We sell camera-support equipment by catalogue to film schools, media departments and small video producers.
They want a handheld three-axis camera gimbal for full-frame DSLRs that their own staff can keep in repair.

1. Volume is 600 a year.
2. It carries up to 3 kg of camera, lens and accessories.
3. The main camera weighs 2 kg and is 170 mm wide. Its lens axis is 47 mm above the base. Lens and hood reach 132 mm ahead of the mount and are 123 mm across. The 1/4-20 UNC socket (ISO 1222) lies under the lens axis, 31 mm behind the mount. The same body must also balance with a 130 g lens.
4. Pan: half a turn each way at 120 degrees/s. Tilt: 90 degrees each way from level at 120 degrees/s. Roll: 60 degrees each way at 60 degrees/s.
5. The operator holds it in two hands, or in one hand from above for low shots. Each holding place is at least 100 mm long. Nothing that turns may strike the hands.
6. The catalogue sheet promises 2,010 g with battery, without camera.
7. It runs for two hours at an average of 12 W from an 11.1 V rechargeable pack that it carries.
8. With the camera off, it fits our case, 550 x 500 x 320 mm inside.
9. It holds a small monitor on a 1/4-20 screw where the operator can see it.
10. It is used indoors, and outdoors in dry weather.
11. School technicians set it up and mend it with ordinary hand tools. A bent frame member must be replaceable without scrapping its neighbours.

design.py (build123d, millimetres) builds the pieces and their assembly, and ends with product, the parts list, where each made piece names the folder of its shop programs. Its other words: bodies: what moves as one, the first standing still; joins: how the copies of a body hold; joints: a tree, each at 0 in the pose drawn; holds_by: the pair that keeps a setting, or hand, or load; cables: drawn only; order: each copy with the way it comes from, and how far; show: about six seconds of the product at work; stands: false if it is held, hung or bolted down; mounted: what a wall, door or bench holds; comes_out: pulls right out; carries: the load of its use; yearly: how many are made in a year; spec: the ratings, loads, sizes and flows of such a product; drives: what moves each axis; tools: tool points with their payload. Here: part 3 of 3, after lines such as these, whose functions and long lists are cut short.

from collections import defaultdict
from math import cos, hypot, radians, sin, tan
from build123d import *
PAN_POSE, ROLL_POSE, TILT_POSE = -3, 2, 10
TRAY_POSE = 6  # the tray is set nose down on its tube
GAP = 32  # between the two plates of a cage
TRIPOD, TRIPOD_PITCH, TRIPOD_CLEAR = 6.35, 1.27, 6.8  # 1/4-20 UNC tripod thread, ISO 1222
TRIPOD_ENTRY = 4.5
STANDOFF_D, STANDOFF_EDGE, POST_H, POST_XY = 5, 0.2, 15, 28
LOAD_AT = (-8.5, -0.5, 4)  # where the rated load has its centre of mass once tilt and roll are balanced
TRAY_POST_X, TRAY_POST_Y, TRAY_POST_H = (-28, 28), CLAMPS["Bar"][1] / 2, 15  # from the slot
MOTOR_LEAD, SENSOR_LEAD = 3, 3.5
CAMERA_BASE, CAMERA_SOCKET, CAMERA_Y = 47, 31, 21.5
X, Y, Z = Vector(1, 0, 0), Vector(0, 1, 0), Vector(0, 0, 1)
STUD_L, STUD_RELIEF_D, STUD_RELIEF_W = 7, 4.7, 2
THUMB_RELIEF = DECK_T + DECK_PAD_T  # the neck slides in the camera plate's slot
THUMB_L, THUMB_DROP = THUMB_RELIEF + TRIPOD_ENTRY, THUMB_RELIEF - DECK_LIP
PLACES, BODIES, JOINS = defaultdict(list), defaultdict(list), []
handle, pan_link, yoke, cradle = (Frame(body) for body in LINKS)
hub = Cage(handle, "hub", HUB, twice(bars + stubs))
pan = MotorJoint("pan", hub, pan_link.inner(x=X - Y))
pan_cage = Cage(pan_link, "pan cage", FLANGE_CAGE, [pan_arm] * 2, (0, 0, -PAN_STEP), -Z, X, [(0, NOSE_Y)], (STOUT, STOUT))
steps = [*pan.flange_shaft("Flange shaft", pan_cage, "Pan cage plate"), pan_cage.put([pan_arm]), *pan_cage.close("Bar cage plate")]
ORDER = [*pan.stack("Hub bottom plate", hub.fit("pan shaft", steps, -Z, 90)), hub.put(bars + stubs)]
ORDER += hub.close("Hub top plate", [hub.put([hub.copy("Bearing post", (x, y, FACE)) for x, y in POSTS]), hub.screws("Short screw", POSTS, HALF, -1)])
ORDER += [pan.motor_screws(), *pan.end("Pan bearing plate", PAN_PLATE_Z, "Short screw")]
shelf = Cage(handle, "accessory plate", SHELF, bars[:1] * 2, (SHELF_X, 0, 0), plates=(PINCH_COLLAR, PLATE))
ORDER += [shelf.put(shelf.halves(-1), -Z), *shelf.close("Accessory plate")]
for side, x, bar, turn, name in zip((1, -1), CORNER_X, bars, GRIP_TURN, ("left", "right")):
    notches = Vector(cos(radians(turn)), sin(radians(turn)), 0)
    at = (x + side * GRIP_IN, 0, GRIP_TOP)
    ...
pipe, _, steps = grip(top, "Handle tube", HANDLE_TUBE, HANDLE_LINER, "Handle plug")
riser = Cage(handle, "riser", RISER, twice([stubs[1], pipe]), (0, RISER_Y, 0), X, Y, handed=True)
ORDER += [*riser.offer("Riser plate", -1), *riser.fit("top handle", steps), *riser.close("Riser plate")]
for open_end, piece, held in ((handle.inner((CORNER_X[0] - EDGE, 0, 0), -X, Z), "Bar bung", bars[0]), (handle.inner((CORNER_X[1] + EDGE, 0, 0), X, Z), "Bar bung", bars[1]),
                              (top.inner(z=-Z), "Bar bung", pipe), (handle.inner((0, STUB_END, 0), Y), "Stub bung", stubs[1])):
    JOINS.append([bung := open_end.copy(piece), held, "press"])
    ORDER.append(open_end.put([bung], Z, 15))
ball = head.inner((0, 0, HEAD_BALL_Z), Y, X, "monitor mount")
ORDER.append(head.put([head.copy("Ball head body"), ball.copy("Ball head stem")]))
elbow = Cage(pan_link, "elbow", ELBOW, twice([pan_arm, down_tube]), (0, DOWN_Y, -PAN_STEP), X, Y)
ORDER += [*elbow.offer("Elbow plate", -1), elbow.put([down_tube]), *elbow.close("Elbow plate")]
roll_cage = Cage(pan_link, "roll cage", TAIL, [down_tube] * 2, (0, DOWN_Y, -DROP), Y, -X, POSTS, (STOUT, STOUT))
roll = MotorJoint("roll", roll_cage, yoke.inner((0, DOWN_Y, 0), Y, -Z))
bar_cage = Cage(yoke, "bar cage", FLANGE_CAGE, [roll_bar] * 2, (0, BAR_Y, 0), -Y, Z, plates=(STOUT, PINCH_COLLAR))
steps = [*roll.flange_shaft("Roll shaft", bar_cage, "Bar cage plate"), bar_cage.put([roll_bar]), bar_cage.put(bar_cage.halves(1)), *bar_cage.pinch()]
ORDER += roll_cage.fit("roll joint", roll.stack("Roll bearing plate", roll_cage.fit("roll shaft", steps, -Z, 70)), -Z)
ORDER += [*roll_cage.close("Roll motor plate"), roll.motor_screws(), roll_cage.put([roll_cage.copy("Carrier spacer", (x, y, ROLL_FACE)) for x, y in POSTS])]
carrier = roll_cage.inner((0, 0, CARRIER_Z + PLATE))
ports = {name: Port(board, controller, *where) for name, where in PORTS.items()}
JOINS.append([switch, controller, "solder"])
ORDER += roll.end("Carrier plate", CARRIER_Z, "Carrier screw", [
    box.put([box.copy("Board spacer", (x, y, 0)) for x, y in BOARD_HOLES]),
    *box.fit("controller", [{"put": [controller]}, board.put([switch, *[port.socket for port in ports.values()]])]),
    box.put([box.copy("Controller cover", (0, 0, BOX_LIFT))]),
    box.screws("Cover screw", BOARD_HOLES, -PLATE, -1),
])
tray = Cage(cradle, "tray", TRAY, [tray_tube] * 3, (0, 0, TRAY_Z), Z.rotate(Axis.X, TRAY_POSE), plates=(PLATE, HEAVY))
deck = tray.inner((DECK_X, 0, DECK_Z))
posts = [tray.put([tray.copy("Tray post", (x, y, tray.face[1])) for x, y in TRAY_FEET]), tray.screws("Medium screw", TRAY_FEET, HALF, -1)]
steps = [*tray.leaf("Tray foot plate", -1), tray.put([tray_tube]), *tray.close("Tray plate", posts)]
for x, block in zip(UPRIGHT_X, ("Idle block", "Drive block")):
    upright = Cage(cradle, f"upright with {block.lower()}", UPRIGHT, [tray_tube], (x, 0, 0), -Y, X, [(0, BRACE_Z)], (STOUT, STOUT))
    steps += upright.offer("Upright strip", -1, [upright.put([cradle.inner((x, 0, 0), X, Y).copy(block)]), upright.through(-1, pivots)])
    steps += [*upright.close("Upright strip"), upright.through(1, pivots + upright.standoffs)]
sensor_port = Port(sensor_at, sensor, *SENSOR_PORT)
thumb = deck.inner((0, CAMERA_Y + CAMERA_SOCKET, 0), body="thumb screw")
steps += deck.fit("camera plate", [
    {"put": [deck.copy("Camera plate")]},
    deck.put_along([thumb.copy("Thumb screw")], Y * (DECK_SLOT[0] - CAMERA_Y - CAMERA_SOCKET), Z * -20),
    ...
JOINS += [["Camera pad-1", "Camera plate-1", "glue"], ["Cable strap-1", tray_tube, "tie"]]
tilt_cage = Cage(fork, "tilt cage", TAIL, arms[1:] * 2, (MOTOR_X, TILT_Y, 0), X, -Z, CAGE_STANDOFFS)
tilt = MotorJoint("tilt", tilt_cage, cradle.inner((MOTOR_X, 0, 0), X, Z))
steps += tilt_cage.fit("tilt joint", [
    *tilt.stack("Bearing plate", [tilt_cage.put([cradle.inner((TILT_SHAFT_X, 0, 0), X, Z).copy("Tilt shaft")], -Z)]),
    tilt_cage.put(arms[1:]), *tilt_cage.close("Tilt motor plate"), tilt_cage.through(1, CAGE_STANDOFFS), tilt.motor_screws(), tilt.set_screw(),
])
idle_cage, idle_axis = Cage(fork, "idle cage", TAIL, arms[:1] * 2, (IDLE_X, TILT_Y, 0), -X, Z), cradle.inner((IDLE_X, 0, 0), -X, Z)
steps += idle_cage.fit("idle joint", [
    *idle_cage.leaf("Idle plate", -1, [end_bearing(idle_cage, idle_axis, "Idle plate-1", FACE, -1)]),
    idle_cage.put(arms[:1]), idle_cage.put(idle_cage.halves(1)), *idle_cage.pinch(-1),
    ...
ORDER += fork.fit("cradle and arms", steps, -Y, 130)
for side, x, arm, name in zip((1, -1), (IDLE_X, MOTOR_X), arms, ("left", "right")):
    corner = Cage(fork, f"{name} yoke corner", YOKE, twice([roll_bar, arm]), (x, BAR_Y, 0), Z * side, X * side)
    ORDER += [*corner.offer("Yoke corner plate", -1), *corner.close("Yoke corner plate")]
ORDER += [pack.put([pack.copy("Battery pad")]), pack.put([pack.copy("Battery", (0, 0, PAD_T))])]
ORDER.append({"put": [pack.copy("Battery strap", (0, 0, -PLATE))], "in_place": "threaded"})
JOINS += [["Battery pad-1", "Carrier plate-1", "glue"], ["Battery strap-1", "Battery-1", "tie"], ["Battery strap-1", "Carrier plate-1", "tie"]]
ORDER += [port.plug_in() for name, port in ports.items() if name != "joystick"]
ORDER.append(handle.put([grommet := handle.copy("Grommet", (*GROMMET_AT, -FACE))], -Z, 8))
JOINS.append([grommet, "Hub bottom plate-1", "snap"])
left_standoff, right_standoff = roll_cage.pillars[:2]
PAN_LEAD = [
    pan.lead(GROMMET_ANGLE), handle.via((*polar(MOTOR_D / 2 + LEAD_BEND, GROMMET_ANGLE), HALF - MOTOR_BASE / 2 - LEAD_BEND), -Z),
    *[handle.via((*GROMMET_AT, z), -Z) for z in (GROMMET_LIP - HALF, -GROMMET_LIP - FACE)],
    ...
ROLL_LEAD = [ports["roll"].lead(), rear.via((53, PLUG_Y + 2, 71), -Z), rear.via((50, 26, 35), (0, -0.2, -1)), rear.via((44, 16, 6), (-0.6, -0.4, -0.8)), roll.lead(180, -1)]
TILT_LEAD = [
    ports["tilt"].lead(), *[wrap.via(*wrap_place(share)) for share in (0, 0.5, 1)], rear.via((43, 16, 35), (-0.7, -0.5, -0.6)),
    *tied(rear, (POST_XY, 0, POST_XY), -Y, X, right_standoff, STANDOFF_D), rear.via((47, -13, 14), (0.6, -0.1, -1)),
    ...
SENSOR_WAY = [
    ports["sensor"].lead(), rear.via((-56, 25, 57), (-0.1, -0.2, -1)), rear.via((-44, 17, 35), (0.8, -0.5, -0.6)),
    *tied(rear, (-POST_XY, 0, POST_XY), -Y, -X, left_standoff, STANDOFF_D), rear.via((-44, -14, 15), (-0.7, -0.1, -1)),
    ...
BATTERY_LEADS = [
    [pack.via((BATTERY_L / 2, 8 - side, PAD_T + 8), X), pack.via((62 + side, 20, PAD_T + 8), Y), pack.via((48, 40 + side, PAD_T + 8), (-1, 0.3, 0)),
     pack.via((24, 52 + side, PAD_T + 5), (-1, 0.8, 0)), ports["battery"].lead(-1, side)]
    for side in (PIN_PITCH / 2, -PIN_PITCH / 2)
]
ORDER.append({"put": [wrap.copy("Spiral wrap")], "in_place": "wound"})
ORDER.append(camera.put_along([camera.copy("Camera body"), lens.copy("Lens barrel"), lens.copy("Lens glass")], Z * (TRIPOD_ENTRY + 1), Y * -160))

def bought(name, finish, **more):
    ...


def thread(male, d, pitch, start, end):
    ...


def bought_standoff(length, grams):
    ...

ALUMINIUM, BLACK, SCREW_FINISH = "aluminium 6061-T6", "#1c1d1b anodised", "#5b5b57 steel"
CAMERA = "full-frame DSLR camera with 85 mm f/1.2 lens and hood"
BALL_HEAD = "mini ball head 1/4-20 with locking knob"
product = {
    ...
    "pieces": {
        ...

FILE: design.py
        "Ball head body": bought(BALL_HEAD, BLACK, material="aluminium", grams=24, threads=[thread(False, TRIPOD, TRIPOD_PITCH, [0, 0, 0], [0, 0, STUD_L + 1])]),
        "Ball head stem": bought(BALL_HEAD, BLACK, material="aluminium", grams=16),
        "Camera body": bought(CAMERA, "#1e1f1e plastic", material="magnesium", grams=890, prop=True, threads=[
            thread(False, TRIPOD, TRIPOD_PITCH, [0, CAMERA_SOCKET, -CAMERA_BASE], [0, CAMERA_SOCKET, TRIPOD_ENTRY + 2 - CAMERA_BASE])]),
        "Lens barrel": bought(CAMERA, "#141414 plastic", material="PC", grams=980, prop=True),
        "Lens glass": bought(CAMERA, "#101814 paint", material="glass", grams=100, prop=True),
        "Battery": bought("lithium polymer battery 3S 11.1 V 2200 mAh with protection board and thermistor", "#1f3f8f plastic", material="PVC", grams=180),
        "Battery strap": bought("hook-and-loop strap 20 x 200", "black fabric", material="fabric", grams=3),
        "Cable strap": bought("hook-and-loop cable tie 16 x 100", "black fabric", material="fabric", grams=1),
        "Cable tie": bought("nylon cable tie 3.6 x 140", "black plastic", material="PA6", grams=0.5, flexible=True),
        "Standoff tie": bought("nylon cable tie 3.6 x 100", "black plastic", material="PA6", grams=0.2, flexible=True),
        "Spiral wrap": bought("spiral cable wrap 7 mm", "black plastic", material="LDPE", grams=0.7, flexible=True),
        "Power switch": bought("right-angle slide switch 30 V 3 A", "black plastic", material="PA6", grams=1.5),
        "Bar bung": bought("soft ribbed tube plug 22 x 1", "black rubber", material="TPE", grams=1),
        "Stub bung": bought("soft ribbed tube plug 25 x 1", "black rubber", material="TPE", grams=1.3),
        "Grommet": bought("split rubber grommet, 3 mm bore, for a 9 mm hole in 1.5 mm sheet", "black rubber", material="rubber", grams=0.4),
        "Thumb screw": bought("captive knurled camera screw 1/4-20, 22 mm knob", BLACK, material="aluminium", grams=5.2,
                              threads=[thread(True, TRIPOD, TRIPOD_PITCH, [0, 0, THUMB_RELIEF], [0, 0, THUMB_L])]),
        "Cage standoff": bought_standoff(GAP, 1.4),
        "Bearing post": bought_standoff(POST_H, 0.5),
        "Tray post": bought_standoff(TRAY_POST_H, 0.5),
        "Board spacer": bought("nylon spacer 6 x 3.2 x 2", "black plastic", material="PA6", grams=0.05),
        "Carrier spacer": bought("aluminium spacer 6 x 3.2 x 2", BLACK, material="aluminium", grams=0.1),
        **{f"Socket {n}": bought(f"keyed right-angle header, {n} pins, 2.54 mm, 3 A", "black plastic", material="PA6", grams=0.3 * n) for n in (2, 3, 4, 5)},
        **{f"Plug {n}": bought(f"keyed crimp plug, {n} pins, 2.54 mm, 3 A", "black plastic", material="PA6", grams=0.25 * n) for n in (2, 3, 4)},
        # Machine screws and set screws go in with medium threadlocker
        "Pinch screw": bought("ISO7380 M3x25", SCREW_FINISH),
        "Medium screw": bought("ISO7380 M3x8", SCREW_FINISH),
        "Short screw": bought("ISO7380 M3x6", SCREW_FINISH),
        "Flange screw": bought("ISO7380 M3x5", SCREW_FINISH),
        "Carrier screw": bought("ISO7380 M3x10", SCREW_FINISH),
        "Retaining screw": bought("ISO7380 M2.5x4", SCREW_FINISH),
        "Sensor screw": bought("ISO7380 M3x16", SCREW_FINISH),
        "Holder screw": bought("ISO7380 M2.5x6", SCREW_FINISH),
        "Hub screw": bought("ISO4762 M3x6", SCREW_FINISH),
        "Plate screw": bought("ISO10642 M3x10", SCREW_FINISH),
        "Hub set screw": bought("ISO4026 M3x10", SCREW_FINISH),
        "Block set screw": bought("ISO4026 M4x12", SCREW_FINISH),
        "Cover screw": bought("TAPPING 2.9x13", SCREW_FINISH),
        "Lock nut": bought("ISO7040 M5", SCREW_FINISH),
    },
    "bodies": dict(BODIES),
    "joins": JOINS,

    "joints": [
        {"name": "pan", "type": "hinge", "on": "handle", "moves": "pan link", "at": handle.point(0, 0, 0), "axis": handle.way(Z), "range": [-180 - PAN_POSE, 180 - PAN_POSE]},
        {"name": "roll", "type": "hinge", "on": "pan link", "moves": "yoke", "at": roll_cage.point(0, 0, 0), "axis": pan_link.way(Y), "range": [-60 - ROLL_POSE, 60 - ROLL_POSE]},
        {"name": "tilt", "type": "hinge", "on": "yoke", "moves": "cradle", "at": tilt_cage.point(0, 0, 0), "axis": yoke.way(X),
         "range": [-90 - TILT_POSE - TRAY_POSE, 90 - TILT_POSE - TRAY_POSE]},
        {"name": "ball head", "type": "hinge", "on": "handle", "moves": "monitor mount", "at": ball.point(0, 0, 0), "axis": handle.way(X), "range": [0, 90],
         "holds_by": ["Ball head body-1", "Ball head stem-1"]},
        {"name": "thumb screw", "type": "screw", "on": "cradle", "moves": "thumb screw", "at": thumb.point(0, 0, 0), "axis": thumb.way(Z),
         "pitch": TRIPOD_PITCH, "range": [round(-360 * THUMB_DROP / TRIPOD_PITCH), 0], "comes_out": True},
    ],
    "drives": [{"joint": joint.name, "by": [joint.base, joint.rotor], "rated": 0.15, "peak": 0.19, "speed": speed, "brake": False}
               for joint, speed in ((pan, 120), (roll, 60), (tilt, 120))],
    "tools": [{"on": "Camera plate-1", "at": cradle.point(*LOAD_AT), "payload_kg": 3}],
    # 3.3 V, 60 mA, from the controller's regulator.
    # Pan, roll and tilt motor: one DRV8313 three-phase bridge each (2.5 A), 0.74 A peak, by a three-core lead and a three-pin plug.
    # Attitude sensor: MPU-6050 on I2C, by a four-core lead with 3.3 V and ground. There are no brakes, encoders or fans.
    "cables": [
        {"d": MOTOR_LEAD, "finish": "black rubber", "through": PAN_LEAD},
        {"d": MOTOR_LEAD, "finish": "black rubber", "through": ROLL_LEAD},
        {"d": MOTOR_LEAD, "finish": "black rubber", "through": TILT_LEAD},
        {"d": SENSOR_LEAD, "finish": "black rubber", "through": SENSOR_WAY},
        *[{"d": 2, "finish": f"{colour} rubber", "through": way} for colour, way in zip(("red", "black"), BATTERY_LEADS)],
    ],
    "order": ORDER,
    "show": [
        {"move": {"tilt": -55}, "seconds": 1},
        {"move": {"tilt": 45, "pan": 60}, "seconds": 1.3},
        {"move": {"tilt": -10, "pan": -60, "roll": 25}, "seconds": 2},
        {"move": {"pan": 0, "roll": -40}, "seconds": 1.3},
        {"move": {"tilt": 0, "roll": 0}, "seconds": 0.9},
    ],
    "carries": [{"on": ["Camera pad-1"], "newtons": 30}],
    "stands": False,
    "mounted": ["Grip sleeve-1", "Grip sleeve-2"],  # the operator's hands hold these
    "spec": {"grams": 2010, "volts": 11.1, "watts": 12, "run_hours": 2},
}
